**Background**

Builders of packaging, handling and assembly machines need a compact AC servo motor for axes that start, stop and reverse quickly. It has a holding brake and absolute position feedback. A servo drive in a cabinet feeds it; a coupling, pulley or gearbox sits on its shaft.

**Goals**

- Torque: 5.8 N m lasting at standstill, 4 N m at 4,000 rpm, 18.3 N m peak.
- Speed up to 6,000 rpm.
- Rotor inertia, brake included, at most 3.6 kg cm².
- Hold 9 N m whenever brake power is lost.
- Know its position over 4,096 turns after a power cut.
- Carry 690 N across the middle of the shaft end and 138 N along the shaft, either way. Under the 690 N at 3,000 rpm the bearings last 18,000 hours.
- Each cable exit can be aimed by hand over at least 200 degrees.

**Constraints**

- 12,000 motors a year.
- Mounting on the circle and spigot diameter of IEC 60072 FF115, with a 100 mm flange: four 9 mm holes on a 115 mm circle, spigot 95 j6, 3.5 mm high. M8 socket screws on 15 mm washers go in from the motor's side.
- Shaft end 19 k6, 40 mm long, plain.
- At most 195 mm behind the mounting face. The body fits a 115 mm square; on one side there is room up to 95 mm from the shaft axis.
- At most 7 kg.
- Drive: three phases at 400 V, up to 480 V, 17 A peak; 24 V for the brake; 7 to 12 V for the feedback, read as 128 sine periods a turn plus serial data. It expects a signal when the winding overheats.
- Existing cables end in M17 plugs, eight poles for power and twelve for signals.
- Closed and without a fan. IP65, but IP50 where the shaft leaves.

**Design reasoning**

**What the flange leaves for the iron**

The mounting screws set the diameter. Their centres lie 57.5 mm from the axis and their washers take 7.5, so a radius of 50 is free at the corners. With a wall of just under 5 mm there, the stator can be 90 mm outside. I give it a 50 mm bore.

Length follows from torque. With 72 mm of iron, 5.8 N m asks for an air-gap shear of 5.8 / (2π × 0.025² × 0.072) = 21 kPa. Half that length would need 41 kPa, so twice the current in the same copper, which a closed motor without a fan can't shed. I make the rotor as two 36 mm stacks. Eight poles against twelve teeth cog every 15 degrees, so turning one magnet row 7.5 degrees against the other cancels the main part.

The magnets are NdFeB, 3 mm thick, under a 0.3 mm glass band; the running gap is 0.7. At 6,000 rpm an 11.4 g magnet pulls 0.0114 × 0.0225 × 628² = 101 N, which puts about 12 MPa into the band. Holes in the rotor sheets take roughly 0.3 kg cm² off the inertia.

**Getting the copper in**

A one-piece stator needs fewer joints, but its slots would open only 1.85 mm, and a winding nozzle for 0.75 mm wire has to pass there. I split it into twelve single teeth, each wound in the open. Then 56 turns fill 25 of about 40 mm² beside the tooth. The teeth join by tongue and groove and are laser-welded down the back.

Four coils in series a phase should give 1.37 N m/A warm, an estimate still to be tested. Stall then takes 4.24 A, and the cold copper loss is 3 × 4.24² × 1.57 Ω = 85 W.

Sheets are stamped from varnished electrical steel. PPS end caps and aramid liners insulate the coils. A ring-shaped board joins the 24 coil ends, which spares hand wiring at 12,000 motors a year. Epoxy potting carries heat from the coil heads to the housing.

**Holding steel in aluminium when it is hot**

The housing is a length of 6063 extrusion between two A380 die castings. A single cast body would need draft: one degree over 112 mm is 2 mm a side, all to be bored away again. The extrusion also carries the screw reliefs along its length for nothing.

The stator is shrunk in with 0.1 mm of interference. Aluminium outgrows the iron by about 0.001 mm/K on 90 mm, so the grip is gone near 120 °C, while the winding may reach 150. I therefore bond it as well and cure the epoxy at 150 °C, when the fit is about 0.03 open. The film fills that gap, and the joint is pressed at every lower temperature. A 3 mm pin clocks the stator; peak torque would load it with 18.3 / 0.045 = 407 N.

**Bearings, brake and length**

The bearing centres are 120.5 mm apart, and the load acts 38 mm ahead of the front one. That bearing carries 690 × 158.5 / 120.5 = 908 N. A 6204 (12.7 kN) would last 15,200 hours at 3,000 rpm, too little. A 6205 (14 kN) lasts 20,400.

The rear bearing, a 6202, is the fixed one. If the front were fixed, a 40 K rise would shift shaft against housing at the brake by 105 × 11.5e-6 × 40 = 0.05 mm, the whole tolerance on the 0.25 mm brake gap. The front outer ring slides against a wave washer of 180 N, more than the 138 N pull.

The bought 9 N m permanent-magnet brake closes without current. Its 44 mm bore lets the rear bearing sit inside it; in line, the two would cost 9 mm more. A shim chosen from gauged depths sets the gap.

The C45 shaft is weakest at the undercut behind its 19 mm end, 18.5 mm across. There 690 N × 20 mm gives 22 MPa in bending, and peak torque 15 MPa in shear. Trebled for the notch, they make √(66² + 3 × 45²) = 102 MPa; C45 bears about 250 endlessly.

**Closing the shell**

Four M4 tie screws, 154 mm long, clamp both castings to the housing. At 1.6 N m each pulls about 2 kN. The rear bearing's 218 N bends the flange joint with 28 N m; 8 kN on a ring of 47 mm radius starts to open at about 190. All tie and cover screws lie outside the O-rings, so they need no seals.

At the shaft a lip seal would rub at 6,000 rpm and add heat. IP50 lets me use a moulded cap with 0.25 mm of radial gap round the collar, ahead of a sealed bearing.

**Leads and connectors**

Straight sockets on the back would put plugs and cable bends behind the motor. Two M17 elbows on top end at most 162 mm behind the face, inside the motor's length, and swivel against friction rings. The power contacts bear 14 A, and 20 A for a short time, enough for the 17 A peak.

The stator's five leads rise through a closed duct past the turning armature, which it clears by about 2.7 mm, to a plug under the cover. Three thermistor beads, one a phase, share it. The earth lead has its own bare boss and screw.

**Order of assembly and service**

The wound stator drops into the housing at 180 °C, is potted and cured. Rotor and rear housing are joined first, so the brake gap can be proved in the open. The wound housing is then lowered over the rotor on a guide, because the magnets pull.

The front bearing, 52 mm across, can't pass the 50 mm stator bore, so it goes on afterwards. I estimate up to 6.6 kN to press it, far beyond what the rear bearing takes along its axis. The shaft must therefore stand on an anvil, reached through the open rear housing.

Plugs, earth and encoder come last, and they are what service reaches by taking off the cover. Changing the brake or a bearing means pressing the motor apart.

**Check against the brief**

- Torques of 5.8, 4 and 18.3 N m: to be tested, the lasting ones for temperature on a mounting plate, the peak with hot magnets. With 52 turns of 0.8 mm wire a coil I would expect the peak to need 17.5 A, more than the drive's 17. The 56 turns of 0.75 mm bring it to 17.5 × 52 / 56 = 16.3 A, a narrow pass that the peak test must confirm. They cost 6% more copper loss, and top speed at 400 V, about 4,800 rpm instead of 5,200.
- 6,000 rpm: met for strength, as glass banding bears hundreds of MPa. Electrically it is missed: the winding then makes 1.37 × 628 / √3 = 497 V, so the unloaded motor stops gaining near 4,800 rpm at 400 V, and near 5,800 at 480 V. Fewer turns would cure this but need more current than the drive's 17 A. So before release the buyer must say whether the drive can weaken the magnets' field at the top, and the current and heat which that takes must be worked out. The model doesn't have this yet, and is rated at 4,800 rpm.
- Inertia: estimated at 3.2 kg cm² against 3.6; to be tested.
- Holding 9 N m: the brake is rated at just that, but not shown to keep it hot; its maker must guarantee this, or a stronger one go in. Position over 4,096 turns: met by the encoder's count.
- Shaft loads: met. Life under 690 N: met, 20,400 hours against 18,000, and about 29,000 at the rear.
- Cable exits: met, 240 degrees each against 200, but the signal elbow must be turned aside before the power elbow has its full sweep.
- Flange, shaft end, drive signals and plugs: met. The 15 mm washers clear the body by only about 0.25 mm, which extrusion tolerance can use up; the reliefs need a limit before release.
- Length 174 mm of 195, body 103 mm wide of 115, connectors 83 mm above the axis of 95: met.
- Mass: 6.3 kg budgeted against 7; to be weighed.
- IP65 and IP50: to be tested.
- 12,000 a year: castings, extrusion, stampings and mouldings suit it, but the cycle times for winding 144,000 coils and curing the epoxy must be worked out.

Two weak spots remain. Constant inward thrust adds to the washer's force, so the rear bearing carries 318 N along its axis; with P = 0.56 × 218 + 1.53 × 318 = 609 N it lasts only about 11,000 hours. The buyer must say whether such thrust lasts; if so, a larger rear bearing is needed, and a brake bored to suit. And the internal plugs and cable clip bear 125 °C, while the thermistors trip at 150 °C; I rely on the cooler room under the cover, which the heat run must confirm with the winding close to 150 °C and the brake coil on. The encoder's limit, not yet named, must be checked there too.

design.py (build123d, millimetres) builds the pieces and their assembly, and ends with product, the parts list, where each made piece names the folder of its shop programs. Its other words: bodies: what moves as one, the first standing still; joins: how the copies of a body hold; joints: a tree, each at 0 in the pose drawn; after: joints that move first; holds_by: the pair that keeps a setting, or hand, or load; flexible: thin and springy; stops: copies that meet at the end of a range; cables: drawn only; order: each copy with the way it comes from, and how far; show: about six seconds of the product at work; stands: false if it is held, hung or bolted down; mounted: what a wall, door or bench holds; in_place: wound, tied or threaded where it sits; carries: the load of its use; yearly: how many are made in a year; spec: the ratings, loads, sizes and flows of such a product; drives: what moves each axis; tools: tool points with their payload; tolerances: datums, sizes and fits that matter, by piece. Part 1 of 3:

FILE: design.py
"""Low-inertia AC servo motor: 100 mm flange, two stacks, holding brake, multiturn encoder, two swivelling elbow connectors.

Round pieces are drawn about Z, which points from the flange to the cover, with Y up.
A station is a distance behind the mounting face. A corner is (x, y) or (x, y, radius).
"""
import math

from build123d import *


# Front flange: IEC 60072 FF115, with a spigot of 95 j6 and four holes for M8
FLANGE, FLANGE_T, FLANGE_DRAFT = 100, 10, 1.5
FLANGE_SIDE = [(FLANGE / 2, FLANGE / 2, 7), (FLANGE / 2, 11, 15), (52, 0, 48), (FLANGE / 2, -11, 15), (FLANGE / 2, -FLANGE / 2, 7)]
SPIGOT_D, SPIGOT_H = 95, 3.5
BOLT_CIRCLE, BOLT_HOLE = 115, 9
GROOVE_OUT, GROOVE_IN, GROOVE_FLOOR, RING_FACE = 42.5, 35.8, 2.3, 0.3  # radii and stations of the ring groove and the raised ring
CAP_D, CAP_SEAT = 59, 6.5
LIP_D, LIP_BACK = 44, 8.3  # the lip that the wave washer bears on
BOSS_D, BOSS_END = 60, 25.5
WEB_BACK, WEB_STEP = 7, 10.5
FURROW_R, FURROW_W, FURROW_DEEP = 47.2, 3, 6  # cores out the flange under the housing's wall
FURROWS = [(-25, 75), (67, 46), (130, 75), (220, 68), (300, 20)]  # start and arc, clear of the tie screws and the dowel
CORNER_CORES = [(43.2, 29.5), (-43.2, 29.5), (29.5, -42.6), (-29.5, -42.6)]
SMALL_CORES = [(31.8, 45.2), (-31.8, 45.2)]
STOCK = 0.5  # on the faces of castings that are machined
LEAD_IN, GRIP = 0.5, 0.04  # chamfer of a seat; interference of a plug, barrel or insert

# Ribbed cap
CAP_WALL, CAP_SKIRT, CAP_BORE, CAP_PLAY = 1.5, 3, 25.5, 0.06
BEAD_H, BEAD_W, BEAD_AT = 0.2, 1.2, 1.85  # snaps into a groove of the flange
CAP_RIBS, CAP_RIB_W, CAP_RIB_H, CAP_RIB_FROM, CAP_RIB_TO = 18, 1.1, 1, 17.5, 26
CAP_HUB_D, CAP_HUB_H = 29.5, 0.6  # the low ring round the collar

# Housing: half of its section from the top down; the reliefs clear an M8 screw's head on its ISO 7092 washer of 15
HOUSING_L = 112
RELIEF_WALL, RELIEF_R = 32.9, 7.7
SECTION = [(26.5, 50, 3), (34, 46.5, 1.2), (31, RELIEF_WALL, RELIEF_R), (46.1, RELIEF_WALL, 2), (51.2, 0, 50), (49.5, -10),
           (46.2, -RELIEF_WALL, 2), (RELIEF_WALL, -RELIEF_WALL, RELIEF_R), (RELIEF_WALL, -44.6, 1.5), (14, -50, 20)]
FRONT_BORE, REAR_BORE = 88, 91  # seats of the two pilots
SHRINK, STATOR_LEAD = 0.1, 2  # the stator's interference, to which its bond adds what the fit opens at 150 C, and its lead-in
STATOR_PIN_AT, STATOR_PIN_L, STATOR_PIN_HOLE = 98, 6, 2.98  # flush in the underside; its tip keys the stator
BORE_LEAD, BORE_UNDERCUT = (0.5, 1.3), 2  # lead-in for the O-rings (across, along); undercut at the stator's shoulder
PILOT_L, PILOT_PLAY, PILOT_WALL = 6, 0.03, 3.5  # the pilots centre both bearings in the stator
SEAL_CORD, SEAL_GROOVE_W, SEAL_GROOVE_DEEP, SEAL_GROOVE_AT = 1.5, 2.1, 1.15, 2.3
TIES = [(25.6, 43.7), (-25.6, 43.7), (42.4, -27.4), (-42.4, -27.4)]  # four M4 tie screws, outside all three O-rings
TIE_D, TIE_L, TIE_HOLE, TIE_SINK = 4, 154, 4.8, 9  # each head bears on the casting, in a counterbore under the cover
TIE_GRIP, TIE_POINT, TIE_TAP, TIE_DRILL = 6.8, 0.7, 8.1, 9.2  # 1.5 d of full thread in the flange
TIE_WIRE, TIE_THREAD, TIE_HEAD_D, TIE_HEAD_H, TIE_KEY, TIE_SOCKET = 3.5, 16, 8, 3.25, 3, 2
DOWEL_AT, DOWEL_D, DOWEL_L, DOWEL_DEEP, DOWEL_SLIP = (20.5, -44.6), 3, 10, 5.5, 0.05
DOWEL_DRILL, DOWEL_DRILLED = 2.9, 6.2

# Rear housing, from its joint face
REAR_L, REAR_DRAFT, FLARE_FROM, FLARE_TO = 41, 0.75, 9, 27
FLARED = [(28, 50, 3), (34.1, 46.8, 1.2), *SECTION[2:4], (51.6, 0, 50), (49.8, -10), (49.8, -RELIEF_WALL, 2.5), *SECTION[7:]]
MOUTH_R, WAIST_R, WAIST_AT, COVER_BORE = 43.1, 42.8, 4, 89  # the room inside, from the pilot's end to the cover's seat
SHIELD_R, SHIELD_FACE, SHIELD_BACK = 35, 20, 24  # the bearing shield, on which the brake sits
SPOKES, SPOKE_W, SPOKE_BACK, SPOKE_FOOT = 8, 4.6, 27, 40
LOBE_CORES, LOBE_CORE_D, LOBE_CORE_L = [(41.7, 27.6), (-41.7, 27.6), (27.8, -41.4), (-27.8, -41.4)], 6, 26
REAR_CORES = [([(44.9, -19.3), (-44.9, -19.3)], 5.2, 25), ([(17.6, 46.1), (-17.6, 46.1)], 4.5, 17)]  # places, diameter and depth, under the cover
HUB_NOSE, HUB_LIP_D = 6, 29
POST_X, POST_D, POST_TOP = 27, 7.5, 27.5  # faced posts for the encoder's torque arm
STUD_R, STUD_D, STUD_TOP, CLIP_ANGLE, EARTH_ANGLE = 26.5, 9.5, 28.5, 45, 315  # bosses for the leads' clip and the earth screw, faced and left bare
PAD_Y, PAD_W, PAD_L, PAD_R, WIRE_HOLE, WIRE_DEEP = 49.8, 44.4, 19.4, 3, 12.5, 11.5  # the milled, bare seat of the connectors

# Rear cover: its pilot carries an O-ring, so that the seal asks no force of the screws
COVER_T, COVER_WALL, COVER_EDGE, COVER_ROOM = 7, 2.5, 1, 83.4
COVER_PLAY = 0.07
CROWN_H, CROWN_FOOT, CROWN_TOP = 4, 70, 56
COVER_SCREWS = [(41.8, 27.2), (-41.8, 27.2), (27.7, -40.8), (-27.7, -40.8)]
COVER_SCREW_L, COVER_TAP, COVER_DRILL, COVER_SINK, M4_HOLE = 16, 11, 13, 9, 4.5

# Stator: twelve single teeth of bonded sheets
TEETH, FIRST_TOOTH, SHEET, STACK, STACKS = 12, 15, 0.5, 36, 2
STATOR_TURN = -22.5  # brings the lead guide, which stands on the stator's +X, before a window of the shield
IRON_AT, STATOR_D, STATOR_BORE = 33, 90, 50
TOOTH_W, TOOTH_NECK, YOKE_AT, SHOE, SLOT_R = 8, 27.5, 38.5, (25.6, 5.9), 0.5
PEG_CIRCLE, PEG_HOLE, TONGUE_R, TONGUE_PLAY = 84.8, 2, 1.1, 0.03
NOTCH_W, NOTCH_DEEP, NOTCH_R, SEAM_R = 3.1, 1.1, 0.3, 0.5  # the keyway in a tooth's back; the groove of the seam between two teeth
CAP_PEGS, CAP_PEG_HOLE, PEG_PLAY = (27.2, 38.6), 1.6, 0.1
END_SHEETS, SKIRT_T, SKIRT_L, SKIRT_PLAY = 7, 0.8, 3, 0.05  # the end sheets are set back for the caps' skirts, which the liners lap
LINER_T, LINER_SHOE, LINER_FLAP, LINER_OVER, LINER_RELIEF, FLAP_PLAY = 0.25, 2.7, 11, 2.5, 1.2, 0.03
SADDLE_T, SADDLE_R, CHEEK_T = 1.5, 1.2, 1.4
INNER_CHEEK, OUTER_CHEEK = (26.5, 12.8, 5.5), (YOKE_AT, 20.2, 7.4)  # from radius, width, height
COIL_FROM, COIL_TO, COIL_BUILD, WIRE_D = 28, 38, (2.7, 5.2), 0.75
COIL_PIN_AT, PIN_BLOCK, WRAP_SLOT = (39.6, 2.3), (2.2, 7.6, 5.6), 3  # two pins stand in a block of the outer cheek (thickness, width, height)
COIL_PIN_D, COIL_PIN_L, COIL_PIN_DEEP, COIL_PIN_SEAT = 1, 7.2, 3, 0.99
RETAINER_IN, RETAINER_OUT, RETAINER_T, RETAINER_PEG = 82.2, 87.6, 2, 4
POTTING_BORE, FRONT_POTTING_H, REAR_POTTING_H, POTTING_PLAY = 50.6, 7, 10.4, 0.06

# Connection board; triple thermistor, a bead on one coil of each phase
BOARD_D, BOARD_BORE, BOARD_T, COIL_PIN_HOLE = 86, 54, 1.6, 1.3
TERMINAL_PITCH, TERMINAL_HOLE = 4.9, 1.5
PTC, PTC_R, PTC_TEETH = (3, 6, 2), 29.6, (-1, 0, 1)  # width, length, thickness
PTC_HOLES, PTC_HOLE = [(37.4, -2.45), (37.4, 2.45)], 1.1

# Lead guide: a closed duct that takes the stator's five leads past the brake to a socket under the cover
GUIDE_R, GUIDE_H, GUIDE_WALL, GUIDE_FLOOR, GUIDE_SEAT = 38.5, 31, 0.8, 1.5, 6
GUIDE_FOOT, GUIDE_EDGE = (5.4, 13.6), 1.2
GUIDE_PEGS, GUIDE_PEG_HOLE = [(40.4, -2.45), (40.4, 2.45)], 1.3

# Keyed plugs and sockets of stator and brake, one row at 3 mm pitch
WAY_PITCH, STATOR_WAYS, BRAKE_WAYS = 3, 5, 2
SOCKET_T, SOCKET_L, SOCKET_WALL, PLUG_NOSE, PLUG_GRIP = 4.4, 10, 0.8, 6, 6
BRAKE_SOCKET_ANGLE, BRAKE_SOCKET_AT = 22.5, 134

END_D, END_L, END_CHAMFER = 19.01, 40, 0.8
FRONT_SEAT, SHOULDER_D, CORE_SEAT, BRAKE_SEAT, REAR_SEAT = 25.01, 31, 24.05, 20.03, 15.01  # behind the collar
CORE_SEAT_END, SHAFT_END = 109.5, 147
UNDERCUT_W, UNDERCUT_DEEP = 1.1, 0.25
TAPER_D, TAPER_L, TAPER_RATIO, TAPER_TAP, TAPER_DRILL = 9, 10, 10, 19, 22  # the encoder's seat
CORE_KEY, BRAKE_KEY = (4, 32, 2.5), (6, 14, 3.5)  # DIN 6885 A: width, length, depth in the shaft

# Rotor
POLES, CORE_D, CORE_BORE, STAGGER = 8, 42, 24.1, 7.5
POLE_RIB_W, POLE_RIB_H, LIGHT_CIRCLE, LIGHT_HOLE, KEY_PLAY = 3.1, 0.8, 33.6, 5.8, 0.1
MAGNET_T, MAGNET_ARC, MAGNET_GAP, BAND_T = 3, 36, 0.2, 0.3
PLATE_D, PLATE_BORE, PLATE_T = 47, 24, 3

# Bearings (bore, outside, width, outside of the inner ring) and what locates them
FRONT_BEARING, REAR_BEARING = (25, 52, 15, 33.6), (15, 35, 11, 21.4)  # 6205: 20,000 hours under 690 N at 3000 rpm; 6202
BALL = 0.29  # a ball's diameter, as a share of outside less bore
WAVES, WAVE_OUT, WAVE_IN, WAVE_T, WAVE_H = 4, 51.5, 42.5, 0.5, 2.2
SHAFT_CLIP_GROOVE, SHAFT_CLIP_SLOT, SHAFT_CLIP_T = 14.3, 1.1, 1  # DIN 471
BORE_CLIP_GROOVE, BORE_CLIP_SLOT, BORE_CLIP_T = 37, 1.6, 1.5  # DIN 472
REAR_BEARING_AT = 133
SHIM_T, SHAFT_SHIM, BORE_SHIM = 0.5, (15.1, 21), (25.1, 34.9)  # DIN 988, chosen in steps of 0.1: the front one on the shaft sets the brake's gap, the others take up the circlips' play

# Permanent-magnet brake, drawn released
BRAKE_D, BRAKE_BORE, BRAKE_L, BRAKE_GAP, BRAKE_PLAY = 70, 44, 19, 0.25, 0.06
BRAKE_CIRCLE, BRAKE_SCREW_ANGLE, BRAKE_TAP, BRAKE_COIL = 56, 67.5, 7.5, (50, 63, 10)
ARMATURE_D, ARMATURE_T, LEAF_T = 66, 2.2, 0.5
BRAKE_HUB_D, BRAKE_HUB_L, BRAKE_HUB_BORE, BRAKE_DISC_D, BRAKE_DISC_T = 31, 16, 20, 56, 1.5
RIVETS, RIVET_R, RIVET_D, RIVET_HEAD, RIVET_ROOM = 3, 26, 2.5, (4, 0.8), 5.5  # the flat spring is riveted to hub and armature in turn

# Leads of the power connector
POWER_LEAD, SMALL_LEAD, SIGNAL_LEAD = 1.8, 1, 0.8
CLIP_BORE, CLIP_W, CLIP_T, CLIP_BEND, CLIP_HOLE, CLIP_REACH, CLIP_END = 6, 10, 1.2, 1, 4.4, 11, 16
WASHER, SPRING_WASHER = (4.3, 9, 0.8), (4.3, 9, 0.5)  # ISO 7089 and DIN 137, M4

# Encoder
ENCODER_D, ENCODER_L, ENCODER_NECK, ENCODER_SCREW_L, ENCODER_SCREW_AT = 36, 20, (28, 1.2), 30, 160
ARM_T, ARM_W, ARM_H, ARM_RING, ARM_FRAME = 0.2, 8, 9, (20, 30), (38, 47.4)
PLUG, PLUG_AT, PLUG_FOOT, PLUG_PITCH = (11, 7, 3), 13, 17, 1.25  # width, height, thickness

# Elbow connectors, M17 x 1: heights from the seat, lengths from the swivel's axis
CONNECTOR_AT, CONNECTOR_X, SWIVEL, SWIVEL_RANGE = 133, 12.5, 30, 240
BASE, BASE_T, BASE_SCREWS, BASE_TAP, BASE_DRILL, NECK_D, NECK_TOP = 18, 5.5, 14, 5.1, 5.7, 15.6, 7.7
ELBOW_W, ELBOW_L, ELBOW_AXIS, ELBOW_WALL, ELBOW_EDGE = 20.6, 17, 22.7, 2, 5
STEM_D, STEM_BORE, STEM_END, STEM_SEAL_AT, STEM_PLAY = 11, 7.5, -2, 4.2, 0.1
FRICTION_BORE, FRICTION_AT, FRICTION_W, FRICTION_WAVES, SPRING_T = 10, 0.5, 2.4, 12, 0.2  # the tolerance ring that holds the swivel
SNAP_GROOVE, SNAP_RING = 9.5, (10.3, 11.9, 0.8)  # springs out under the base and keeps the stem in for good
LUG_R, LUG_H, LUG_ARC = 7, 2.1, 40  # the swivel's stop
BARREL_D, BARREL_ROOT, BARREL_BORE, BARREL_FROM, BARREL_END, BARREL_TURNS, BARREL_NOTCHES = 17, 16, 14, 11, 28, 5, 12
BARREL_LIP, BARREL_KEY = 0.6, (1.5, 0.7)  # the insert's stop; the key's width and height
INSERT_L, NOSE_D, NOSE_L, WELLS = 7, 11.6, 8, (2.6, 1.7)  # the power insert's nose has a well round each pin
POWER_PIN, SMALL_PIN = (1, 1.9), (0.6, 1.2)  # diameters of pin and crimp sleeve
SLEEVE_SUNK, SLEEVE_L, PIN_L, EARTH_AHEAD, EARTH_SPRING_W = 2, 3.5, 11, 1.2, 1  # the earth pin makes first

# Stations and places that follow from these
COVER_GROWN = REAR_L * math.tan(math.radians(REAR_DRAFT))
AXIS_H = FLANGE / 2 + COVER_GROWN
IRON_L = STACKS * STACK
IRON_END = IRON_AT + IRON_L
SHEETS = round(IRON_L / SHEET)
BOBBIN_W, BOBBIN_L = TOOTH_W + 2 * LINER_T, IRON_L + 2 * SADDLE_T
TOOTH_ANGLES = [FIRST_TOOTH + 360 / TEETH * k for k in range(TEETH)]
REAR_AT = FLANGE_T + HOUSING_L
STATOR_SEAT = STATOR_D - SHRINK
NOTCH_ANGLE = (270 - STATOR_TURN - FIRST_TOOTH) % (360 / TEETH)
COVER_AT = REAR_AT + REAR_L
TIE_HEAD = FLANGE_T - TIE_GRIP + TIE_L
TIE_SEAT = TIE_HEAD - REAR_AT
FRONT_BEARING_AT = LIP_BACK + WAVE_H
SHOULDER_AT = FRONT_BEARING_AT + FRONT_BEARING[2]
REAR_BEARING_END = REAR_BEARING_AT + REAR_BEARING[2]
REAR_SHOULDER = REAR_BEARING_AT - SHIM_T
SHAFT_CLIP_END = REAR_BEARING_END + SHIM_T + SHAFT_CLIP_T
BOARD_AT = IRON_END + OUTER_CHEEK[2]
GUIDE_AT = BOARD_AT + BOARD_T
STATOR_SOCKET_AT = GUIDE_AT + GUIDE_H - GUIDE_SEAT
INSERT_AT = BARREL_FROM + BARREL_LIP
PIN_FROM = INSERT_AT + SLEEVE_SUNK
BRAKE_AT = REAR_AT + SHIELD_FACE - BRAKE_L
BRAKE_HUB_AT = CORE_SEAT_END
ARMATURE_AT = BRAKE_AT - BRAKE_GAP - ARMATURE_T
ENCODER_AT = REAR_AT + POST_TOP + ARM_T
CLIP_AXIS, CLIP_LEGS = CLIP_T + CLIP_BORE / 2, 2 * CLIP_T + 0.02
KEYWAYS = [(CORE_KEY, CORE_SEAT, IRON_AT + STACK * (k + 0.5)) for k in range(STACKS)] + [(BRAKE_KEY, BRAKE_SEAT, BRAKE_HUB_AT + BRAKE_HUB_L / 2 + 0.5)]
FRONT_STEPS = [(END_D, -END_L, 0), (FRONT_SEAT, 0, SHOULDER_AT)]  # diameter, free end, shoulder
REAR_STEPS = [(REAR_SEAT, SHAFT_END, REAR_SHOULDER), (BRAKE_SEAT, REAR_SHOULDER, CORE_SEAT_END), (CORE_SEAT, CORE_SEAT_END, IRON_AT - PLATE_T)]
PITCH = {2: 0.4, 3: 0.5, 4: 0.7}
UP, DOWN = (Align.CENTER, Align.CENTER, Align.MIN), (Align.CENTER, Align.CENTER, Align.MAX)


def polar(radius, angle):
    return radius * math.cos(math.radians(angle)), radius * math.sin(math.radians(angle))


def slope(angle):
    return math.tan(math.radians(angle))


BRAKE_SCREWS = [polar(BRAKE_CIRCLE / 2, BRAKE_SCREW_ANGLE + 90 * k) for k in range(4)]
BASE_HOLES = [(x * BASE_SCREWS / 2, y * BASE_SCREWS / 2) for x in (-1, 1) for y in (-1, 1)]
POSTS = [(POST_X, 0), (-POST_X, 0)]
STUDS = CLIP_AT, EARTH_AT = polar(STUD_R, CLIP_ANGLE), polar(STUD_R, EARTH_ANGLE)
TERMINALS = [(GUIDE_R, TERMINAL_PITCH * k) for k in (1, 0, -1)]  # U, V, W
PHASE_PINS, EARTH_PIN = [polar(3.7, 200 + 70 * k) for k in range(3)], polar(4, 45)
AUXILIARY_PINS = [polar(4.5, 88 + 27 * k) for k in range(3)] + [polar(2, 115)]  # thermistor and brake
SIGNAL_PINS = [polar(4.6, 130 + 40 * k) for k in range(9)] + [polar(1.7, 90 + 120 * k) for k in range(3)]


def outline(corners):
    """A face through the corners, each rounded by its radius."""
    with BuildSketch() as face:
        Polygon(*[c[:2] for c in corners], align=None)
        for x, y, radius in (c for c in corners if len(c) > 2):
            fillet(face.vertices().sort_by_distance((x, y, 0))[0], radius)
    return face.sketch


def both_sides(half, grown=0.0):
    """The corners of a symmetric section, anticlockwise, with every side moved out by grown."""
    corners, moved = half[::-1] + [(-c[0], *c[1:]) for c in half], []
    for before, here, after in zip(corners[-1:] + corners[:-1], corners, corners[1:] + corners[:1]):
        a, b = ((Vector(*q[:2]) - Vector(*p[:2])).normalized() for p, q in ((before, here), (here, after)))
        at = Vector(*here[:2]) + (a + b).cross(Vector(0, 0, 1)) * grown / (1 + a.dot(b))
        moved.append((at.X, at.Y, *[r + grown * math.copysign(1, a.cross(b).Z) for r in here[2:]]))
    return moved


def section(half, z, grown=0.0):
    return Plane.XY.offset(z) * outline(both_sides(half, grown))


def profile(corners):
    """A half section (radius, z) to revolve about Z."""
    return Plane.XZ * outline(corners)


def band(inner, outer, z0, z1):
    """The half section of a ring between two diameters."""
    return profile([(inner / 2, z0), (outer / 2, z0), (outer / 2, z1), (inner / 2, z1)])


def sector(inner, outer, start, arc):
    with BuildSketch() as face:
        with BuildLine():
            inside, outside = (CenterArc((0, 0), r, start, arc) for r in (inner, outer))
            Line(inside @ 0, outside @ 0)
            Line(inside @ 1, outside @ 1)
        make_face()
    return face.sketch


def facing(points, z, way):
    """Places on the face at z, whose normal is way along Z."""
    return [Location(Plane((x, y, z), z_dir=(0, 0, way))) for x, y in points]


def tapped_hole(d, thread, drilled):
    with BuildPart() as hole:
        Cylinder(d / 2, thread, align=DOWN)
        Cylinder((d - PITCH[d]) / 2, drilled, align=DOWN)
    return hole.part


def dowel_hole():
    with BuildPart() as hole:
        Cylinder(DOWEL_D / 2, DOWEL_DEEP, align=DOWN)
        Cylinder(DOWEL_DRILL / 2, DOWEL_DRILLED, align=DOWN)
    return hole.part


def pilot(bore, play=PILOT_PLAY):
    """The outside of a pilot (radius, distance from its shoulder), with its O-ring groove."""
    r, floor = (bore - play) / 2, bore / 2 - SEAL_GROOVE_DEEP
    return [(r, 0), (r, SEAL_GROOVE_AT), (floor, SEAL_GROOVE_AT), (floor, SEAL_GROOVE_AT + SEAL_GROOVE_W), (r, SEAL_GROOVE_AT + SEAL_GROOVE_W), (r, PILOT_L - LEAD_IN), (r - LEAD_IN, PILOT_L)]


# ---------------------------------------------------------------- housings

def front_flange_casting():
    back, spigot, pilot_r, pilot_end = FLANGE_T + STOCK, SPIGOT_D / 2 + STOCK, FRONT_BORE / 2 + STOCK, FLANGE_T + PILOT_L
    cap, seat, boss, inside = CAP_D / 2 - STOCK, FRONT_BEARING[1] / 2 - STOCK, BOSS_D / 2, FRONT_BORE / 2 - PILOT_WALL
    with BuildPart() as casting:
        loft([section(FLANGE_SIDE, -STOCK, -back * slope(FLANGE_DRAFT)), section(FLANGE_SIDE, back, STOCK * slope(FLANGE_DRAFT))])
        Cylinder(GROOVE_OUT + 1, 4 * back, mode=Mode.SUBTRACT)
        revolve(profile([
            (LIP_D / 2, CAP_SEAT - STOCK), (cap - 0.3, CAP_SEAT - STOCK, 0.8), (cap + 0.2, RING_FACE),
            (GROOVE_IN - 0.4, RING_FACE, 1.2), (GROOVE_IN, GROOVE_FLOOR, 0.8), (GROOVE_OUT - 0.3, GROOVE_FLOOR, 0.8),  # raised ring and groove
            (GROOVE_OUT + 0.2, 1 - SPIGOT_H), (GROOVE_OUT + 1.6, -SPIGOT_H - STOCK), (spigot - 0.15, -SPIGOT_H - STOCK), (spigot, -STOCK),  # spigot
            (pilot_r + 0.1, back), (pilot_r - 0.15, pilot_end + STOCK), (inside + 0.2, pilot_end + STOCK),  # pilot
            (inside - 0.4, WEB_BACK, 1.5), (cap + 5.2, WEB_BACK, 1.5), (cap + 4.6, WEB_STEP, 1.5), (boss + 0.6, WEB_STEP, 1.2),  # web
            (boss, BOSS_END, 0.8), (seat + 0.25, BOSS_END), (seat - 0.3, LIP_BACK + STOCK, 0.8), (LIP_D / 2, LIP_BACK + STOCK)]), Axis.Z)  # bearing boss
        with BuildSketch(Plane.XY.offset(WEB_BACK - 0.2)):  # ribs from the boss to the pilot
            with PolarLocations((boss + inside) / 2, SPOKES):
                Rectangle(inside - boss + 3, 3.4)
        extrude(amount=pilot_end - WEB_BACK - 0.8, taper=3)
        with BuildSketch(Plane.XY.offset(back)):
            add([SlotArc(Edge.make_circle(FURROW_R, start_angle=start, end_angle=start + arc), FURROW_W, mode=Mode.PRIVATE) for start, arc in FURROWS])
        extrude(amount=-FURROW_DEEP, taper=4, mode=Mode.SUBTRACT)
        fillet(casting.edges(Select.LAST).group_by(Axis.Z)[0], 0.8)
        for places, d in ((CORNER_CORES, 4.1), (TIES + SMALL_CORES, 3)):  # cored holes
            with Locations(*facing(places, back, 1)):
                Cone(d / 2 - 0.25, d / 2, TIE_TAP, align=DOWN, mode=Mode.SUBTRACT)
        with Locations((0, 0, -STOCK)), PolarLocations(BOLT_CIRCLE / 2, 4, 45):
            Cone(BOLT_HOLE / 2 - 0.26, BOLT_HOLE / 2 - 0.55, back + STOCK, align=UP, mode=Mode.SUBTRACT)
    return casting.part


FLANGE_FRONT_CUT = [(SPIGOT_D / 2 - LEAD_IN, -SPIGOT_H), (SPIGOT_D / 2, LEAD_IN - SPIGOT_H), (SPIGOT_D / 2, 0)]
CAP_SEAT_CUT = [(CAP_D / 2 + 0.8, RING_FACE), (CAP_D / 2, RING_FACE + 0.8), (CAP_D / 2, CAP_SEAT), (LIP_D / 2 - 1, CAP_SEAT)]
BEAD_GROOVE = CAP_D + 2 * BEAD_H + 0.3
FRONT_SEAT_CUT = [(FRONT_BEARING[1] / 2 + LEAD_IN, BOSS_END), (FRONT_BEARING[1] / 2 + 0.01, BOSS_END - LEAD_IN), (FRONT_BEARING[1] / 2 + 0.01, LIP_BACK), (LIP_D / 2 - 1, LIP_BACK)]


def make_front_flange():
    """Drive-end shield."""
    pilot_end = FLANGE_T + PILOT_L
    with BuildPart() as flange:
        add(front_flange_casting())
        revolve(profile([(GROOVE_OUT - 2, -SPIGOT_H), *FLANGE_FRONT_CUT, (FLANGE, 0), (FLANGE, -10), (GROOVE_OUT - 2, -10)]), Axis.Z, mode=Mode.SUBTRACT)
        revolve(profile([(FLANGE, FLANGE_T), *[(r, FLANGE_T + z) for r, z in pilot(FRONT_BORE)], (BOSS_D / 2 + 8, pilot_end), (BOSS_D / 2 + 8, pilot_end + 2), (FLANGE, pilot_end + 2)]), Axis.Z, mode=Mode.SUBTRACT)
        for cut in (CAP_SEAT_CUT, FRONT_SEAT_CUT):
            revolve(profile([*cut, (cut[-1][0], cut[0][1])]), Axis.Z, mode=Mode.SUBTRACT)
        revolve(band(LIP_D, BEAD_GROOVE, CAP_SEAT - BEAD_W, CAP_SEAT), Axis.Z, mode=Mode.SUBTRACT)
        with PolarLocations(BOLT_CIRCLE / 2, 4, 45):
            Hole(BOLT_HOLE / 2)
        with Locations(*facing(TIES, FLANGE_T, 1)):
            add(tapped_hole(TIE_D, TIE_TAP, TIE_DRILL), mode=Mode.SUBTRACT)
        with Locations((*DOWEL_AT, FLANGE_T)):
            add(dowel_hole(), mode=Mode.SUBTRACT)
    return flange.part


def make_ribbed_cap():
    """Closes the bearing's room and runs close round the shaft's collar as a gap seal."""
    rim, bore = (CAP_D - CAP_PLAY) / 2, CAP_BORE / 2
    with BuildPart() as cap:
        revolve(profile([(bore, -CAP_HUB_H), (CAP_HUB_D / 2 - CAP_HUB_H, -CAP_HUB_H), (CAP_HUB_D / 2, 0), (rim, 0), (rim, BEAD_AT), (rim + BEAD_H, BEAD_AT), (rim + BEAD_H, BEAD_AT + 0.3), (rim - 0.1, CAP_SKIRT),
                         (rim - CAP_WALL + 0.1, CAP_SKIRT), (rim - CAP_WALL, CAP_WALL, 0.5), (bore + CAP_WALL, CAP_WALL, 0.5), (bore + CAP_WALL - 0.1, CAP_SKIRT), (bore + 0.05, CAP_SKIRT)]), Axis.Z)
        with BuildSketch():
            with PolarLocations((CAP_RIB_FROM + CAP_RIB_TO) / 2, CAP_RIBS, 90):
                Rectangle(CAP_RIB_TO - CAP_RIB_FROM, CAP_RIB_W)
        extrude(amount=-CAP_RIB_H, taper=3)
    return cap.part


REAR_BORE_END = HOUSING_L - PILOT_L - 0.3
HOUSING_BORE = [(REAR_BORE / 2 + BORE_LEAD[0], HOUSING_L), (REAR_BORE / 2, HOUSING_L - BORE_LEAD[1]), (REAR_BORE / 2, REAR_BORE_END),
                (STATOR_SEAT / 2, REAR_BORE_END - STATOR_LEAD), (STATOR_SEAT / 2, IRON_AT - FLANGE_T),
                (FRONT_BORE / 2, IRON_AT - FLANGE_T), (FRONT_BORE / 2, BORE_LEAD[1]), (FRONT_BORE / 2 + BORE_LEAD[0], 0)]
UNDERSIDE = Plane((0, -FLANGE / 2, STATOR_PIN_AT - FLANGE_T), z_dir=(0, -1, 0))


def make_housing():
    with BuildPart() as housing:
        extrude(section(SECTION, 0), HOUSING_L, dir=(0, 0, 1))
        revolve(profile([*HOUSING_BORE, (0, 0), (0, HOUSING_L)]), Axis.Z, mode=Mode.SUBTRACT)
        revolve(band(0, STATOR_SEAT + 2 * UNDERCUT_DEEP, IRON_AT - FLANGE_T, IRON_AT - FLANGE_T + BORE_UNDERCUT), Axis.Z, mode=Mode.SUBTRACT)
        with Locations(*TIES):
            Hole(TIE_HOLE / 2)
        with Locations(*facing([DOWEL_AT], 0, -1), *facing([DOWEL_AT], HOUSING_L, 1)):
            Hole((DOWEL_D + DOWEL_SLIP) / 2, DOWEL_DRILLED)
        with Locations(UNDERSIDE):
            Hole(STATOR_PIN_HOLE / 2, STATOR_PIN_L)
    return housing.part


def brake_room():
    """The room in front of the shield, with a flat toward each spoke and each window."""
    with BuildPart() as room:
        with BuildSketch(Plane.XY.offset(WAIST_AT)):
            RegularPolygon(SPOKE_FOOT, 2 * SPOKES, major_radius=False, rotation=90 / SPOKES)
        extrude(amount=SHIELD_FACE - STOCK - WAIST_AT, taper=2)
    return room.part


PAD = Plane((0, PAD_Y, CONNECTOR_AT - REAR_AT), x_dir=(1, 0, 0), z_dir=(0, 1, 0))


def wire_cores():
    """The two pins of the die's slide."""
    with BuildPart() as pins:
        with Locations(PAD.offset(2 * STOCK)), Locations((-CONNECTOR_X, 0), (CONNECTOR_X, 0)):
            Cone(WIRE_HOLE / 2 - STOCK - 0.2, WIRE_HOLE / 2 - STOCK + 0.2, WIRE_DEEP + 2 * STOCK, align=DOWN)
    return pins.part


def rear_housing_casting():
    end, draft, face = REAR_L + STOCK, slope(REAR_DRAFT), SHIELD_FACE - STOCK
    pilot_r, hub, seat, lip = REAR_BORE / 2 + STOCK, BRAKE_BORE / 2 + STOCK, REAR_BEARING[1] / 2 - STOCK, REAR_BEARING_END - REAR_AT - STOCK
    nose, tie_seat = -PILOT_L - STOCK, TIE_SEAT + STOCK
    with BuildPart() as casting:
        loft([section(half, z, z * draft) for half, z in ((SECTION, -STOCK), (SECTION, FLARE_FROM), (FLARED, FLARE_TO), (FLARED, end))], ruled=True)
        with Locations((0, 0, nose)):
            Cone(pilot_r - 0.15, pilot_r + 0.1, PILOT_L, align=UP)
        revolve(profile([(0, nose), (MOUTH_R, nose), (WAIST_R, WAIST_AT), (COVER_BORE / 2 - STOCK, end), (0, end)]), Axis.Z, mode=Mode.SUBTRACT)
        for k in range(SPOKES):  # the wires pass between the spokes
            with BuildSketch(Plane.XY.offset(WAIST_AT).rotated((0, 0, 360 / SPOKES * k))):
                with Locations((HUB_LIP_D / 2 + 2, 0)):
                    Rectangle(COVER_BORE / 2 - HUB_LIP_D / 2, SPOKE_W, align=(Align.MIN, Align.CENTER))
            extrude(amount=SPOKE_BACK - WAIST_AT, taper=2)
        add(brake_room(), mode=Mode.SUBTRACT)
        revolve(profile([(HUB_LIP_D / 2, lip), (seat - 0.3, lip, 0.8), (seat + 0.25, HUB_NOSE), (hub - 0.25, HUB_NOSE), (hub + 0.25, face, 0.8), (SHIELD_R, face),
                         (SHIELD_R - 0.35, SHIELD_BACK, 1), (HUB_LIP_D / 2 + 0.25, SHIELD_BACK)]), Axis.Z)  # shield and bearing hub
        for places, d, top in ((POSTS, POST_D, POST_TOP + STOCK), (STUDS, STUD_D, STUD_TOP + STOCK)):
            with Locations(*facing(places, SHIELD_BACK - 1, 1)):
                Cone(d / 2, d / 2 - 0.35, top - SHIELD_BACK + 1, align=UP)
        for places, z, way, d, deep in ((TIES, end, 1, TIE_SINK - 0.5, end - tie_seat), (TIES, tie_seat, 1, TIE_HOLE - 0.4, tie_seat / 2), (TIES, -STOCK, -1, TIE_HOLE - 0.4, tie_seat / 2 + STOCK),  # cored holes
                                        (COVER_SCREWS, end, 1, 3.2, COVER_TAP), (STUDS, STUD_TOP + STOCK, 1, 3.2, 6),
                                        (LOBE_CORES, -STOCK, -1, LOBE_CORE_D, LOBE_CORE_L), *[(places, end, 1, *size) for places, *size in REAR_CORES]):
            with Locations(*facing(places, z, way)):
                Cone(d / 2 - deep * slope(2), d / 2, deep, align=DOWN, mode=Mode.SUBTRACT)
        add(wire_cores(), mode=Mode.SUBTRACT)
    return casting.part


REAR_SEAT_CUT = [(REAR_BEARING[1] / 2 + LEAD_IN, HUB_NOSE), (REAR_BEARING[1] / 2 + 0.005, HUB_NOSE + LEAD_IN), (REAR_BEARING[1] / 2 + 0.005, REAR_BEARING_END - REAR_AT), (HUB_LIP_D / 2 - 1, REAR_BEARING_END - REAR_AT)]
COVER_SEAT_CUT = [(COVER_BORE / 2 + BORE_LEAD[0], REAR_L), (COVER_BORE / 2, REAR_L - BORE_LEAD[1]), (COVER_BORE / 2, REAR_L - PILOT_L - STOCK), (WAIST_R, REAR_L - PILOT_L - STOCK)]
BORE_CLIP_AT = REAR_SHOULDER - BORE_CLIP_T - REAR_AT
BRAKE_FACE_D = BRAKE_D + 2


def make_rear_housing():
    """Rear shield, brake room and encoder room in one casting, with the connectors on top."""
    inside = MOUTH_R - 2
    with BuildPart() as rear:
        add(rear_housing_casting())
        revolve(profile([(FLANGE, 0), *[(r, -z) for r, z in pilot(REAR_BORE)], (inside, -PILOT_L), (inside, -PILOT_L - 2), (FLANGE, -PILOT_L - 2)]), Axis.Z, mode=Mode.SUBTRACT)
        revolve(band(0, 2 * FLANGE, REAR_L, REAR_L + 2), Axis.Z, mode=Mode.SUBTRACT)
        for cut in (REAR_SEAT_CUT, COVER_SEAT_CUT):
            revolve(profile([*cut, (cut[-1][0], cut[0][1])]), Axis.Z, mode=Mode.SUBTRACT)
        revolve(band(HUB_LIP_D, BORE_CLIP_GROOVE, BORE_CLIP_AT, BORE_CLIP_AT + BORE_CLIP_SLOT), Axis.Z, mode=Mode.SUBTRACT)
        revolve(band(BRAKE_BORE - BRAKE_PLAY, BRAKE_FACE_D, 0, SHIELD_FACE), Axis.Z, mode=Mode.SUBTRACT)
        with Locations(*facing(TIES, REAR_L, 1)):
            CounterBoreHole(TIE_HOLE / 2, TIE_SINK / 2, REAR_L - TIE_SEAT)
        for places, top in ((POSTS, POST_TOP), (STUDS, STUD_TOP)):  # spot faces
            with Locations(*facing(places, top, 1)):
                Cylinder(STUD_D / 2, 2 * STOCK, align=UP, mode=Mode.SUBTRACT)
        for places, d in ((BRAKE_SCREWS, M4_HOLE), (POSTS, 3), (STUDS, 4)):
            with Locations(*places):
                Hole(d / 2)
        with Locations(*facing(COVER_SCREWS, REAR_L, 1)):
            add(tapped_hole(4, COVER_TAP, COVER_DRILL), mode=Mode.SUBTRACT)
        with Locations(*facing([DOWEL_AT], 0, -1)):
            add(dowel_hole(), mode=Mode.SUBTRACT)
        with BuildSketch(PAD):
            RectangleRounded(PAD_W, PAD_L, PAD_R)
        extrude(amount=2, mode=Mode.SUBTRACT)
        with Locations(PAD), Locations((-CONNECTOR_X, 0), (CONNECTOR_X, 0)):
            Cylinder(WIRE_HOLE / 2, WIRE_DEEP, align=DOWN, mode=Mode.SUBTRACT)
            with Locations(*BASE_HOLES):
                add(tapped_hole(2, BASE_TAP, BASE_DRILL), mode=Mode.SUBTRACT)
    return rear.part


def rear_cover_casting():
    ceiling, room, shoulder, nose = COVER_T - COVER_WALL, COVER_ROOM / 2, COVER_T - COVER_EDGE, -PILOT_L - STOCK
    with BuildPart() as casting:
        loft([section(FLARED, z, COVER_GROWN - inset) for z, inset in ((-STOCK, -STOCK * slope(2)), (shoulder, shoulder * slope(2)), (COVER_T, COVER_EDGE))], ruled=True)
        with Locations((0, 0, nose)):
            Cone(COVER_BORE / 2 + STOCK - 0.15, COVER_BORE / 2 + STOCK + 0.1, PILOT_L, align=UP)
        revolve(profile([(0, COVER_T), (CROWN_FOOT / 2, COVER_T), (CROWN_TOP / 2, COVER_T + CROWN_H, 8), (0, COVER_T + CROWN_H)]), Axis.Z)
        revolve(profile([(0, nose), (room, nose), (room - 0.5, ceiling, 1.5), (CROWN_FOOT / 2 - 0.7, ceiling, 3), (CROWN_TOP / 2 - 0.7, ceiling + CROWN_H, 5.5), (0, ceiling + CROWN_H)]), Axis.Z, mode=Mode.SUBTRACT)
    return casting.part


def make_rear_cover():
    inside = COVER_ROOM / 2 - 2
    with BuildPart() as cover:
        add(rear_cover_casting())
        revolve(profile([(FLANGE, 0), *[(r, -z) for r, z in pilot(COVER_BORE, COVER_PLAY)], (inside, -PILOT_L), (inside, -PILOT_L - 2), (FLANGE, -PILOT_L - 2)]), Axis.Z, mode=Mode.SUBTRACT)
        with Locations(*facing(COVER_SCREWS, COVER_T, 1)):
            CounterSinkHole(M4_HOLE / 2, COVER_SINK / 2, counter_sink_angle=90)
    return cover.part


# ---------------------------------------------------------------- stator

SHOE_ANGLE = math.degrees(math.atan2(SHOE[1] - TOOTH_W / 2, TOOTH_NECK - SHOE[0]))


def slot_side(back):
    """The corners of shoe, neck and yoke on a tooth's +Y side, set back into the iron."""
    flank, r = TOOTH_W / 2 - back, SLOT_R + back
    return [(SHOE[0], SHOE[1] - back * math.sqrt(2)), (TOOTH_NECK - back * slope(SHOE_ANGLE / 2), flank, r), (YOKE_AT + back, flank, r)]


def tooth_sheet(back):
    """One sheet of one tooth, along X, with a tongue on one side of its yoke and a groove on the other."""
    half, (tip, *flank) = 180 / TEETH, slot_side(back)
    side = [(tip[0] - 3, tip[1] - 3 * slope(half)), tip, *flank, (YOKE_AT + back, (YOKE_AT + back) * slope(half)), polar(STATOR_D, half)]
    with BuildPart() as sheet:
        with BuildSketch():
            add(outline([(c[0], -c[1], *c[2:]) for c in side] + side[::-1]))
            Circle(STATOR_D / 2, mode=Mode.INTERSECT)
            Circle(STATOR_BORE / 2, mode=Mode.SUBTRACT)
            with Locations(polar(PEG_CIRCLE / 2, half)):
                Circle(TONGUE_R)
            with Locations(polar(PEG_CIRCLE / 2, -half)):
                Circle(TONGUE_R + TONGUE_PLAY, mode=Mode.SUBTRACT)
            with PolarLocations(STATOR_D / 2, 1, NOTCH_ANGLE):  # the winding machine holds the tooth here as well
                RectangleRounded(2 * NOTCH_DEEP, NOTCH_W, NOTCH_R, mode=Mode.SUBTRACT)
            with Locations(polar(STATOR_D / 2, half), polar(STATOR_D / 2, -half)):
                Circle(SEAM_R, mode=Mode.SUBTRACT)
            with Locations((PEG_CIRCLE / 2, 0)):
                Circle(PEG_HOLE / 2, mode=Mode.SUBTRACT)
            with Locations(*[(x, 0) for x in CAP_PEGS]):
                Circle(CAP_PEG_HOLE / 2, mode=Mode.SUBTRACT)
        extrude(amount=SHEET)
    return sheet.part


def make_stator_lamination():
    return tooth_sheet(0)


def make_end_lamination():
    return tooth_sheet(SKIRT_T + SKIRT_PLAY)


LINER_FLANK, LINER_YOKE = YOKE_AT - TOOTH_NECK, YOKE_AT * slope(180 / TEETH) - TOOTH_W / 2 - FLAP_PLAY
LINER_FOLDS = (SHOE_ANGLE, 90, 90 + 180 / TEETH)


def make_slot_liner():
    """Wraps one side of a coil: shoe, flank (z = 0) and yoke, then a flap that parts it from the next phase. Its length lies along Y.
    At both ends it laps the caps' skirts, and the yoke's leg and the flap stand out beside the coil's head."""
    t, bend, (dx, dz), (fx, fz) = LINER_T, SLOT_R - LINER_T, polar(1, SHOE_ANGLE), polar(1, 180 / TEETH)
    tip, flap = (-LINER_SHOE * dx, LINER_SHOE * dz), (LINER_FLANK - LINER_FLAP * fx, LINER_YOKE - LINER_FLAP * fz)
    with BuildPart() as liner:
        extrude(profile([tip, (0, 0, SLOT_R), (LINER_FLANK, 0, SLOT_R), (LINER_FLANK, LINER_YOKE, SLOT_R), flap, (flap[0] + t * fz, flap[1] - t * fx),
                         (LINER_FLANK - t, LINER_YOKE - t * slope(LINER_FOLDS[2] / 2), bend), (LINER_FLANK - t, t, bend), (t * slope(SHOE_ANGLE / 2), t, bend),
                         (tip[0] + t * dz, tip[1] + t * dx)]), IRON_L / 2 + LINER_OVER, both=True)
        with Locations(*[(0, side * (IRON_L / 2 + LINER_OVER), 0) for side in (-1, 1)]):  # where the wire turns over the saddle
            Box(3 * LINER_FLANK, 2 * LINER_OVER, 2 * LINER_RELIEF, mode=Mode.SUBTRACT)
            Box(2 * LINER_SHOE, 2 * LINER_OVER, 2 * LINER_SHOE, mode=Mode.SUBTRACT)
    return liner.part


COIL_PINS = [(COIL_PIN_AT[0], side * COIL_PIN_AT[1]) for side in (-1, 1)]


def make_end_cap():
    """Sits on the end of a tooth: a saddle for the wire between two cheeks, a skirt down each side of the tooth, and seats for two pins."""
    reach, (thick, wide, floor) = OUTER_CHEEK[1] / 2, PIN_BLOCK
    skirt = [*slot_side(0), (YOKE_AT, reach), (YOKE_AT + SKIRT_T, reach), *slot_side(SKIRT_T)[::-1]]
    with BuildPart() as cap:
        with BuildSketch(Plane.YZ.offset(INNER_CHEEK[0] + CHEEK_T / 2)) as saddle:
            Rectangle(TOOTH_W, SADDLE_T, align=(Align.CENTER, Align.MIN))
            fillet(saddle.vertices().group_by(Axis.Y)[-1], SADDLE_R)
        extrude(amount=OUTER_CHEEK[0] - INNER_CHEEK[0])
        for start, width, height, depth in ((*INNER_CHEEK, CHEEK_T), (*OUTER_CHEEK, CHEEK_T), (YOKE_AT, wide, floor, thick)):
            with BuildSketch():
                with Locations((start + depth / 2, 0)):
                    Rectangle(depth, width)
            extrude(amount=height, taper=1)
        with BuildSketch():
            add(outline(skirt))
            mirror(about=Plane.XZ)
        extrude(amount=SKIRT_L, dir=(0, 0, -1))
        with BuildSketch(Plane.XY.offset(OUTER_CHEEK[2])):  # room for the wire's wrap round each pin
            with Locations(*COIL_PINS):
                Rectangle(2 * thick, WRAP_SLOT)
        extrude(amount=floor - OUTER_CHEEK[2], taper=2, mode=Mode.SUBTRACT)
        with Locations(*facing(COIL_PINS, floor, 1)):
            Hole(COIL_PIN_SEAT / 2, COIL_PIN_DEEP)
        with Locations(*[(x, 0) for x in CAP_PEGS]):
            Cone((CAP_PEG_HOLE - PEG_PLAY) / 2 - 0.08, (CAP_PEG_HOLE - PEG_PLAY) / 2, 2, align=DOWN)
    return cap.part


def make_coil_pin():
    """Pointed at both ends, so that it finds its seat, and the board finds it. The knurl on its foot is left out"""
    with BuildPart() as pin:
        Cylinder(COIL_PIN_D / 2, COIL_PIN_L, align=UP)
        chamfer(pin.edges().filter_by(GeomType.CIRCLE), 0.35)
    return pin.part


def coil_outside(grown=0.0):
    with BuildPart() as body:
        for x, build in zip((COIL_FROM - 2 * grown, COIL_TO + 2 * grown), (b + grown for b in COIL_BUILD)):
            with BuildSketch(Plane.YZ.offset(x)):
                RectangleRounded(BOBBIN_W + 2 * build, BOBBIN_L + 2 * build, SADDLE_R + build)
        loft()
    return body.part


def make_coil():
    """56 turns round one tooth, drawn as one body; each end is wrapped twice round a pin and dip-soldered."""
    wrap = IRON_L / 2 + PIN_BLOCK[2] + 0.1
    with BuildPart() as coil:
        add(coil_outside())
        with BuildSketch(Plane.YZ.offset(COIL_TO - WIRE_D / 2)):
            with Locations(*[(y, wrap + 0.6 * WIRE_D) for _, y in COIL_PINS]):
                Circle(WIRE_D / 2)
        extrude(amount=COIL_PIN_AT[0] - COIL_TO - COIL_PIN_D / 2 + WIRE_D / 4)
        with BuildSketch(Plane.XY.offset(wrap)):
            with Locations(*COIL_PINS):
                Circle(COIL_PIN_D / 2 + WIRE_D)
                Circle(COIL_PIN_D / 2 + 0.02, mode=Mode.SUBTRACT)
        extrude(amount=2 * WIRE_D)
        with BuildSketch(Plane.YZ):
            RectangleRounded(BOBBIN_W, BOBBIN_L, SADDLE_R)
        extrude(amount=STATOR_D, mode=Mode.SUBTRACT)
    return coil.part


def make_retaining_ring():
    peg = (PEG_HOLE - PEG_PLAY) / 2
    with BuildPart() as ring:
        revolve(profile([(RETAINER_IN / 2, 0), (RETAINER_OUT / 2, 0), (RETAINER_OUT / 2 - 0.05, RETAINER_T, 0.4), (RETAINER_IN / 2 + 0.05, RETAINER_T, 0.4)]), Axis.Z)
        with PolarLocations(PEG_CIRCLE / 2, TEETH, FIRST_TOOTH):
            Cone(peg - 0.12, peg, RETAINER_PEG, align=DOWN)
    return ring.part


def lead_place(tooth, side):
    """Where the pin of a coil's start (-1) or finish (1) meets the board."""
    return polar(math.hypot(*COIL_PIN_AT), TOOTH_ANGLES[tooth] + side * math.degrees(math.atan2(COIL_PIN_AT[1], COIL_PIN_AT[0])))


LEAD_PLACES = [lead_place(k, side) for k in range(TEETH) for side in (-1, 1)]


def make_connection_board():
    with BuildPart() as board:
        revolve(band(BOARD_BORE, BOARD_D, 0, BOARD_T), Axis.Z)
        for places, d in ((LEAD_PLACES, COIL_PIN_HOLE), (TERMINALS, TERMINAL_HOLE), (PTC_HOLES, PTC_HOLE), (GUIDE_PEGS, GUIDE_PEG_HOLE)):
            with Locations(*places):
                Hole(d / 2)
    return board.part

HEAD_RISE = (COIL_BUILD[1] - COIL_BUILD[0]) / (COIL_TO - COIL_FROM)
BEADS = [Rot(0, 0, TOOTH_ANGLES[k]) * Pos(PTC_R, 0, SADDLE_T + COIL_BUILD[0] + (PTC_R - COIL_FROM) * HEAD_RISE) * Rot(0, -math.degrees(math.atan(HEAD_RISE)), 0) for k in PTC_TEETH]


def make_thermistor():
    """A bead in its sleeve, lying flat on a coil's head."""
    with BuildPart() as bead:
        Box(*PTC, align=UP)
        fillet(bead.edges(), 0.6)
    return bead.part


def socket_width(ways):
    return ways * WAY_PITCH + 0.7


def make_lead_guide():
    """Stands on the board on two pegs. Its floor sets the leads over their holes, and its mouth takes the socket."""
    thick, wide, shoulder = SOCKET_T + POTTING_PLAY, socket_width(STATOR_WAYS) + POTTING_PLAY, GUIDE_H - GUIDE_SEAT
    outside = [(0, *GUIDE_FOOT), (shoulder, thick + 2 * GUIDE_WALL - 0.1, wide + 2 * GUIDE_WALL), (GUIDE_H, thick + 2 * GUIDE_WALL + 0.02, wide + 2 * GUIDE_WALL + 0.2)]
    inside = [(GUIDE_FLOOR, GUIDE_FOOT[0] - 2 * GUIDE_WALL - 0.2, GUIDE_FOOT[1] - 2 * GUIDE_WALL), (shoulder, thick - 0.4, wide - 0.6)]
    with BuildPart() as guide:
        for rows, edge, mode in ((outside, GUIDE_EDGE, Mode.ADD), (inside, GUIDE_EDGE - GUIDE_WALL, Mode.SUBTRACT)):
            for z, *size in rows:
                with BuildSketch(Plane((GUIDE_R, 0, z))):
                    RectangleRounded(*size, edge)
            loft(ruled=True, mode=mode)
        with Locations((GUIDE_R, 0, shoulder)):
            Box(thick, wide, GUIDE_SEAT, align=UP, mode=Mode.SUBTRACT)
        for places, d in ((TERMINALS, POWER_LEAD + 0.1), (PTC_HOLES, PTC_HOLE)):
            with Locations(*places):
                Hole(d / 2, GUIDE_FLOOR + 1)
        with Locations(*GUIDE_PEGS):
            Cone((GUIDE_PEG_HOLE - PEG_PLAY) / 2 - 0.1, (GUIDE_PEG_HOLE - PEG_PLAY) / 2, BOARD_T, align=DOWN)
    return guide.part


def plug_nose(ways, grown):
    """With a rib off its middle as the key."""
    with BuildPart() as nose:
        Box(SOCKET_T - 2 * SOCKET_WALL + grown, socket_width(ways) - 2 * SOCKET_WALL + grown, PLUG_NOSE, align=DOWN)
        with Locations((SOCKET_WALL - SOCKET_T / 2, WAY_PITCH / 2)):
            Box(SOCKET_WALL, 1, PLUG_NOSE, align=DOWN)
    return nose.part


def make_socket(ways):
    """Its contacts, each in a chamber of its own, are left out"""
    with BuildPart() as socket:
        Box(SOCKET_T, socket_width(ways), SOCKET_L, align=UP)
        with Locations((0, 0, SOCKET_L)):
            add(plug_nose(ways, -GRIP), mode=Mode.SUBTRACT)
    return socket.part


def make_plug(ways):
    with BuildPart() as plug:
        Box(SOCKET_T, socket_width(ways), PLUG_GRIP, align=UP)
        add(plug_nose(ways, 0))
    return plug.part


def potting(bore, height):
    """Epoxy round the coils' heads at one end of the iron, cast in the housing round a mandrel. What fills the slots is left out"""
    play = POTTING_PLAY
    with BuildPart() as resin:
        revolve(band(POTTING_BORE, bore - play, 0, height), Axis.Z)
        revolve(band(RETAINER_IN - play, bore, 0, RETAINER_T + play), Axis.Z, mode=Mode.SUBTRACT)
        revolve(band(2 * INNER_CHEEK[0] + CHEEK_T, 2 * (YOKE_AT + CHEEK_T) + 0.4, 0, LINER_OVER + play), Axis.Z, mode=Mode.SUBTRACT)  # the liners' ends
        with PolarLocations(0, TEETH, FIRST_TOOTH):
            with Locations((COIL_PIN_AT[0], 0)):
                Box(2 * (COIL_PIN_AT[0] - COIL_TO), PIN_BLOCK[1] + play, OUTER_CHEEK[2] + play, align=UP, mode=Mode.SUBTRACT)
            with Locations((0, 0, -IRON_L / 2)):
                add(coil_outside(play), mode=Mode.SUBTRACT)
            for start, width, high in (INNER_CHEEK, OUTER_CHEEK):
                with Locations((start + CHEEK_T / 2, 0)):
                    Box(CHEEK_T + 5 * play, width + play, high + play, align=UP, mode=Mode.SUBTRACT)
    return resin.part


def make_front_potting():
    return potting(FRONT_BORE, FRONT_POTTING_H)


def make_rear_potting():
    """Buries thermistors, board and the guide's foot as well, so that no live pad faces the rear housing's pilot."""
    play, board, top = POTTING_PLAY, BOARD_AT - IRON_END, REAR_POTTING_H
    with BuildPart() as resin:
        add(potting(STATOR_SEAT, top))
        revolve(band(BOARD_BORE - play, BOARD_D + play, board - play, board + BOARD_T + play), Axis.Z, mode=Mode.SUBTRACT)
        with Locations(*facing(LEAD_PLACES, PIN_BLOCK[2] - COIL_PIN_DEEP + play, 1)):
            Cylinder((COIL_PIN_D + play) / 2, COIL_PIN_L, align=UP, mode=Mode.SUBTRACT)
        with Locations(*BEADS):
            Box(*(size + play for size in PTC), align=UP, mode=Mode.SUBTRACT)
        with BuildSketch(Plane((GUIDE_R, 0, board + BOARD_T))):
            RectangleRounded(GUIDE_FOOT[0] + play, GUIDE_FOOT[1] + 5 * play, GUIDE_EDGE)
        extrude(amount=top, mode=Mode.SUBTRACT)
    return resin.part


# ---------------------------------------------------------------- rotor

def shaft_steps(steps):
    """Corners from a free end to the shoulder: each seat has a chamfer to lead in and an undercut for the grinding wheel."""
    corners = []
    for d, free, shoulder in steps:
        way, r, edge = math.copysign(1, shoulder - free), d / 2, END_CHAMFER if d == END_D else LEAD_IN
        corners += [(r - edge, free), (r, free + way * edge), (r, shoulder - way * UNDERCUT_W), (r - UNDERCUT_DEEP, shoulder - way * UNDERCUT_W), (r - UNDERCUT_DEEP, shoulder)]
    return corners + [(SHOULDER_D / 2, steps[-1][2])]


def taper(depth):
    """The radius of the encoder's seat at a depth from the shaft's end."""
    return (TAPER_D - depth / TAPER_RATIO) / 2


TAPER_CUT = [(taper(0) + 0.5, SHAFT_END), (taper(1), SHAFT_END - 1), (taper(TAPER_L + 1), SHAFT_END - TAPER_L - 1)]


def make_shaft():
    with BuildPart() as shaft:
        revolve(profile([(0, -END_L), *shaft_steps(FRONT_STEPS), *shaft_steps(REAR_STEPS)[::-1], *TAPER_CUT, (0, TAPER_CUT[-1][1])]), Axis.Z)
        revolve(band(SHAFT_CLIP_GROOVE, SHOULDER_D, SHAFT_CLIP_END - SHAFT_CLIP_SLOT, SHAFT_CLIP_END), Axis.Z, mode=Mode.SUBTRACT)
        with Locations((0, 0, SHAFT_END)):
            add(tapped_hole(3, TAPER_TAP, TAPER_DRILL), mode=Mode.SUBTRACT)
        for (width, length, deep), seat, middle in KEYWAYS:
            with BuildSketch(Plane((seat / 2 - deep, 0, middle), x_dir=(0, 0, 1), z_dir=(1, 0, 0))):
                SlotOverall(length, width)
            extrude(amount=width, mode=Mode.SUBTRACT)
    return shaft.part


def make_key(size):
    width, length, _ = size
    with BuildPart() as key:
        with BuildSketch():
            SlotOverall(length, width)
        extrude(amount=width)
    return key.part


def make_core_key():
    return make_key(CORE_KEY)


def make_brake_key():
    return make_key(BRAKE_KEY)


def keyway(size, seat):
    """The keyway of a hub, on +X."""
    width, _, deep = size
    top, half = seat / 2 - deep + width + 0.3, (width + KEY_PLAY) / 2
    return outline([(0, -half), (top, -half, 0.25), (top, half, 0.25), (0, half)])


def make_rotor_lamination():
    """The poles lie half the stagger off the keyway, so that a stack turned over is staggered against the first."""
    with BuildPart() as sheet:
        with BuildSketch():
            Circle(CORE_D / 2)
            with PolarLocations(CORE_D / 2, POLES, STAGGER / 2):  # ribs that space the magnets
                RectangleRounded(2 * POLE_RIB_H, POLE_RIB_W, 0.3)
            with PolarLocations(LIGHT_CIRCLE / 2, POLES, STAGGER / 2 + 180 / POLES):
                Circle(LIGHT_HOLE / 2, mode=Mode.SUBTRACT)
            Circle(CORE_BORE / 2, mode=Mode.SUBTRACT)
            add(keyway(CORE_KEY, CORE_SEAT), mode=Mode.SUBTRACT)
        extrude(amount=SHEET)
    return sheet.part


def make_magnet():
    with BuildPart() as magnet:
        extrude(sector(CORE_D / 2, CORE_D / 2 + MAGNET_T, -MAGNET_ARC / 2, MAGNET_ARC), (STACK - MAGNET_GAP) / 2, both=True)
    return magnet.part


def make_rotor_band():
    with BuildPart() as tape:
        revolve(band(CORE_D + 2 * MAGNET_T, CORE_D + 2 * (MAGNET_T + BAND_T), 0, IRON_L), Axis.Z)
    return tape.part


def make_balancing_plate():
    with BuildPart() as plate:
        revolve(band(PLATE_BORE, PLATE_D, 0, PLATE_T), Axis.Z)
    return plate.part


# ---------------------------------------------------------------- bearings and rings

def inner_ring(size):
    bore, outside, width, shoulder = size
    with BuildPart() as ring:
        revolve(band(bore, shoulder, 0, width), Axis.Z)
        with Locations((0, 0, width / 2)):  # raceway
            Torus((bore + outside) / 4, BALL * (outside - bore) / 2 + 0.02, mode=Mode.SUBTRACT)
    return ring.part


def outer_ring(size):
    """With its seals and its row of balls, which runs in the inner ring's raceway."""
    bore, outside, width, shoulder = size
    with BuildPart() as ring:
        revolve(band(shoulder + 0.5, outside, 0, width), Axis.Z)
        chamfer(ring.edges().filter_by(GeomType.CIRCLE).group_by(SortBy.RADIUS)[-1], 0.3)
        with Locations((0, 0, width / 2)):
            Torus((bore + outside) / 4, BALL * (outside - bore) / 2)
    return ring.part


def make_front_inner_ring():
    return inner_ring(FRONT_BEARING)


def make_front_outer_ring():
    return outer_ring(FRONT_BEARING)


def make_rear_inner_ring():
    return inner_ring(REAR_BEARING)


def make_rear_outer_ring():
    return outer_ring(REAR_BEARING)


def make_wave_washer():
    """At its working height; free it stands 3.5 high. Its 180 N outweigh the rated pull of 138 N, so the rotor stays back."""
    wave = (WAVE_H - WAVE_T) / 2
    rims = [Edge.make_spline([(*polar(d / 2, a), wave + polar(wave, WAVES * a)[0]) for a in range(0, 360, 10)], periodic=True) for d in (WAVE_IN, WAVE_OUT)]
    with BuildPart() as washer:
        extrude(Face.make_surface_from_curves(*rims), amount=WAVE_T, dir=(0, 0, 1))
    return washer.part
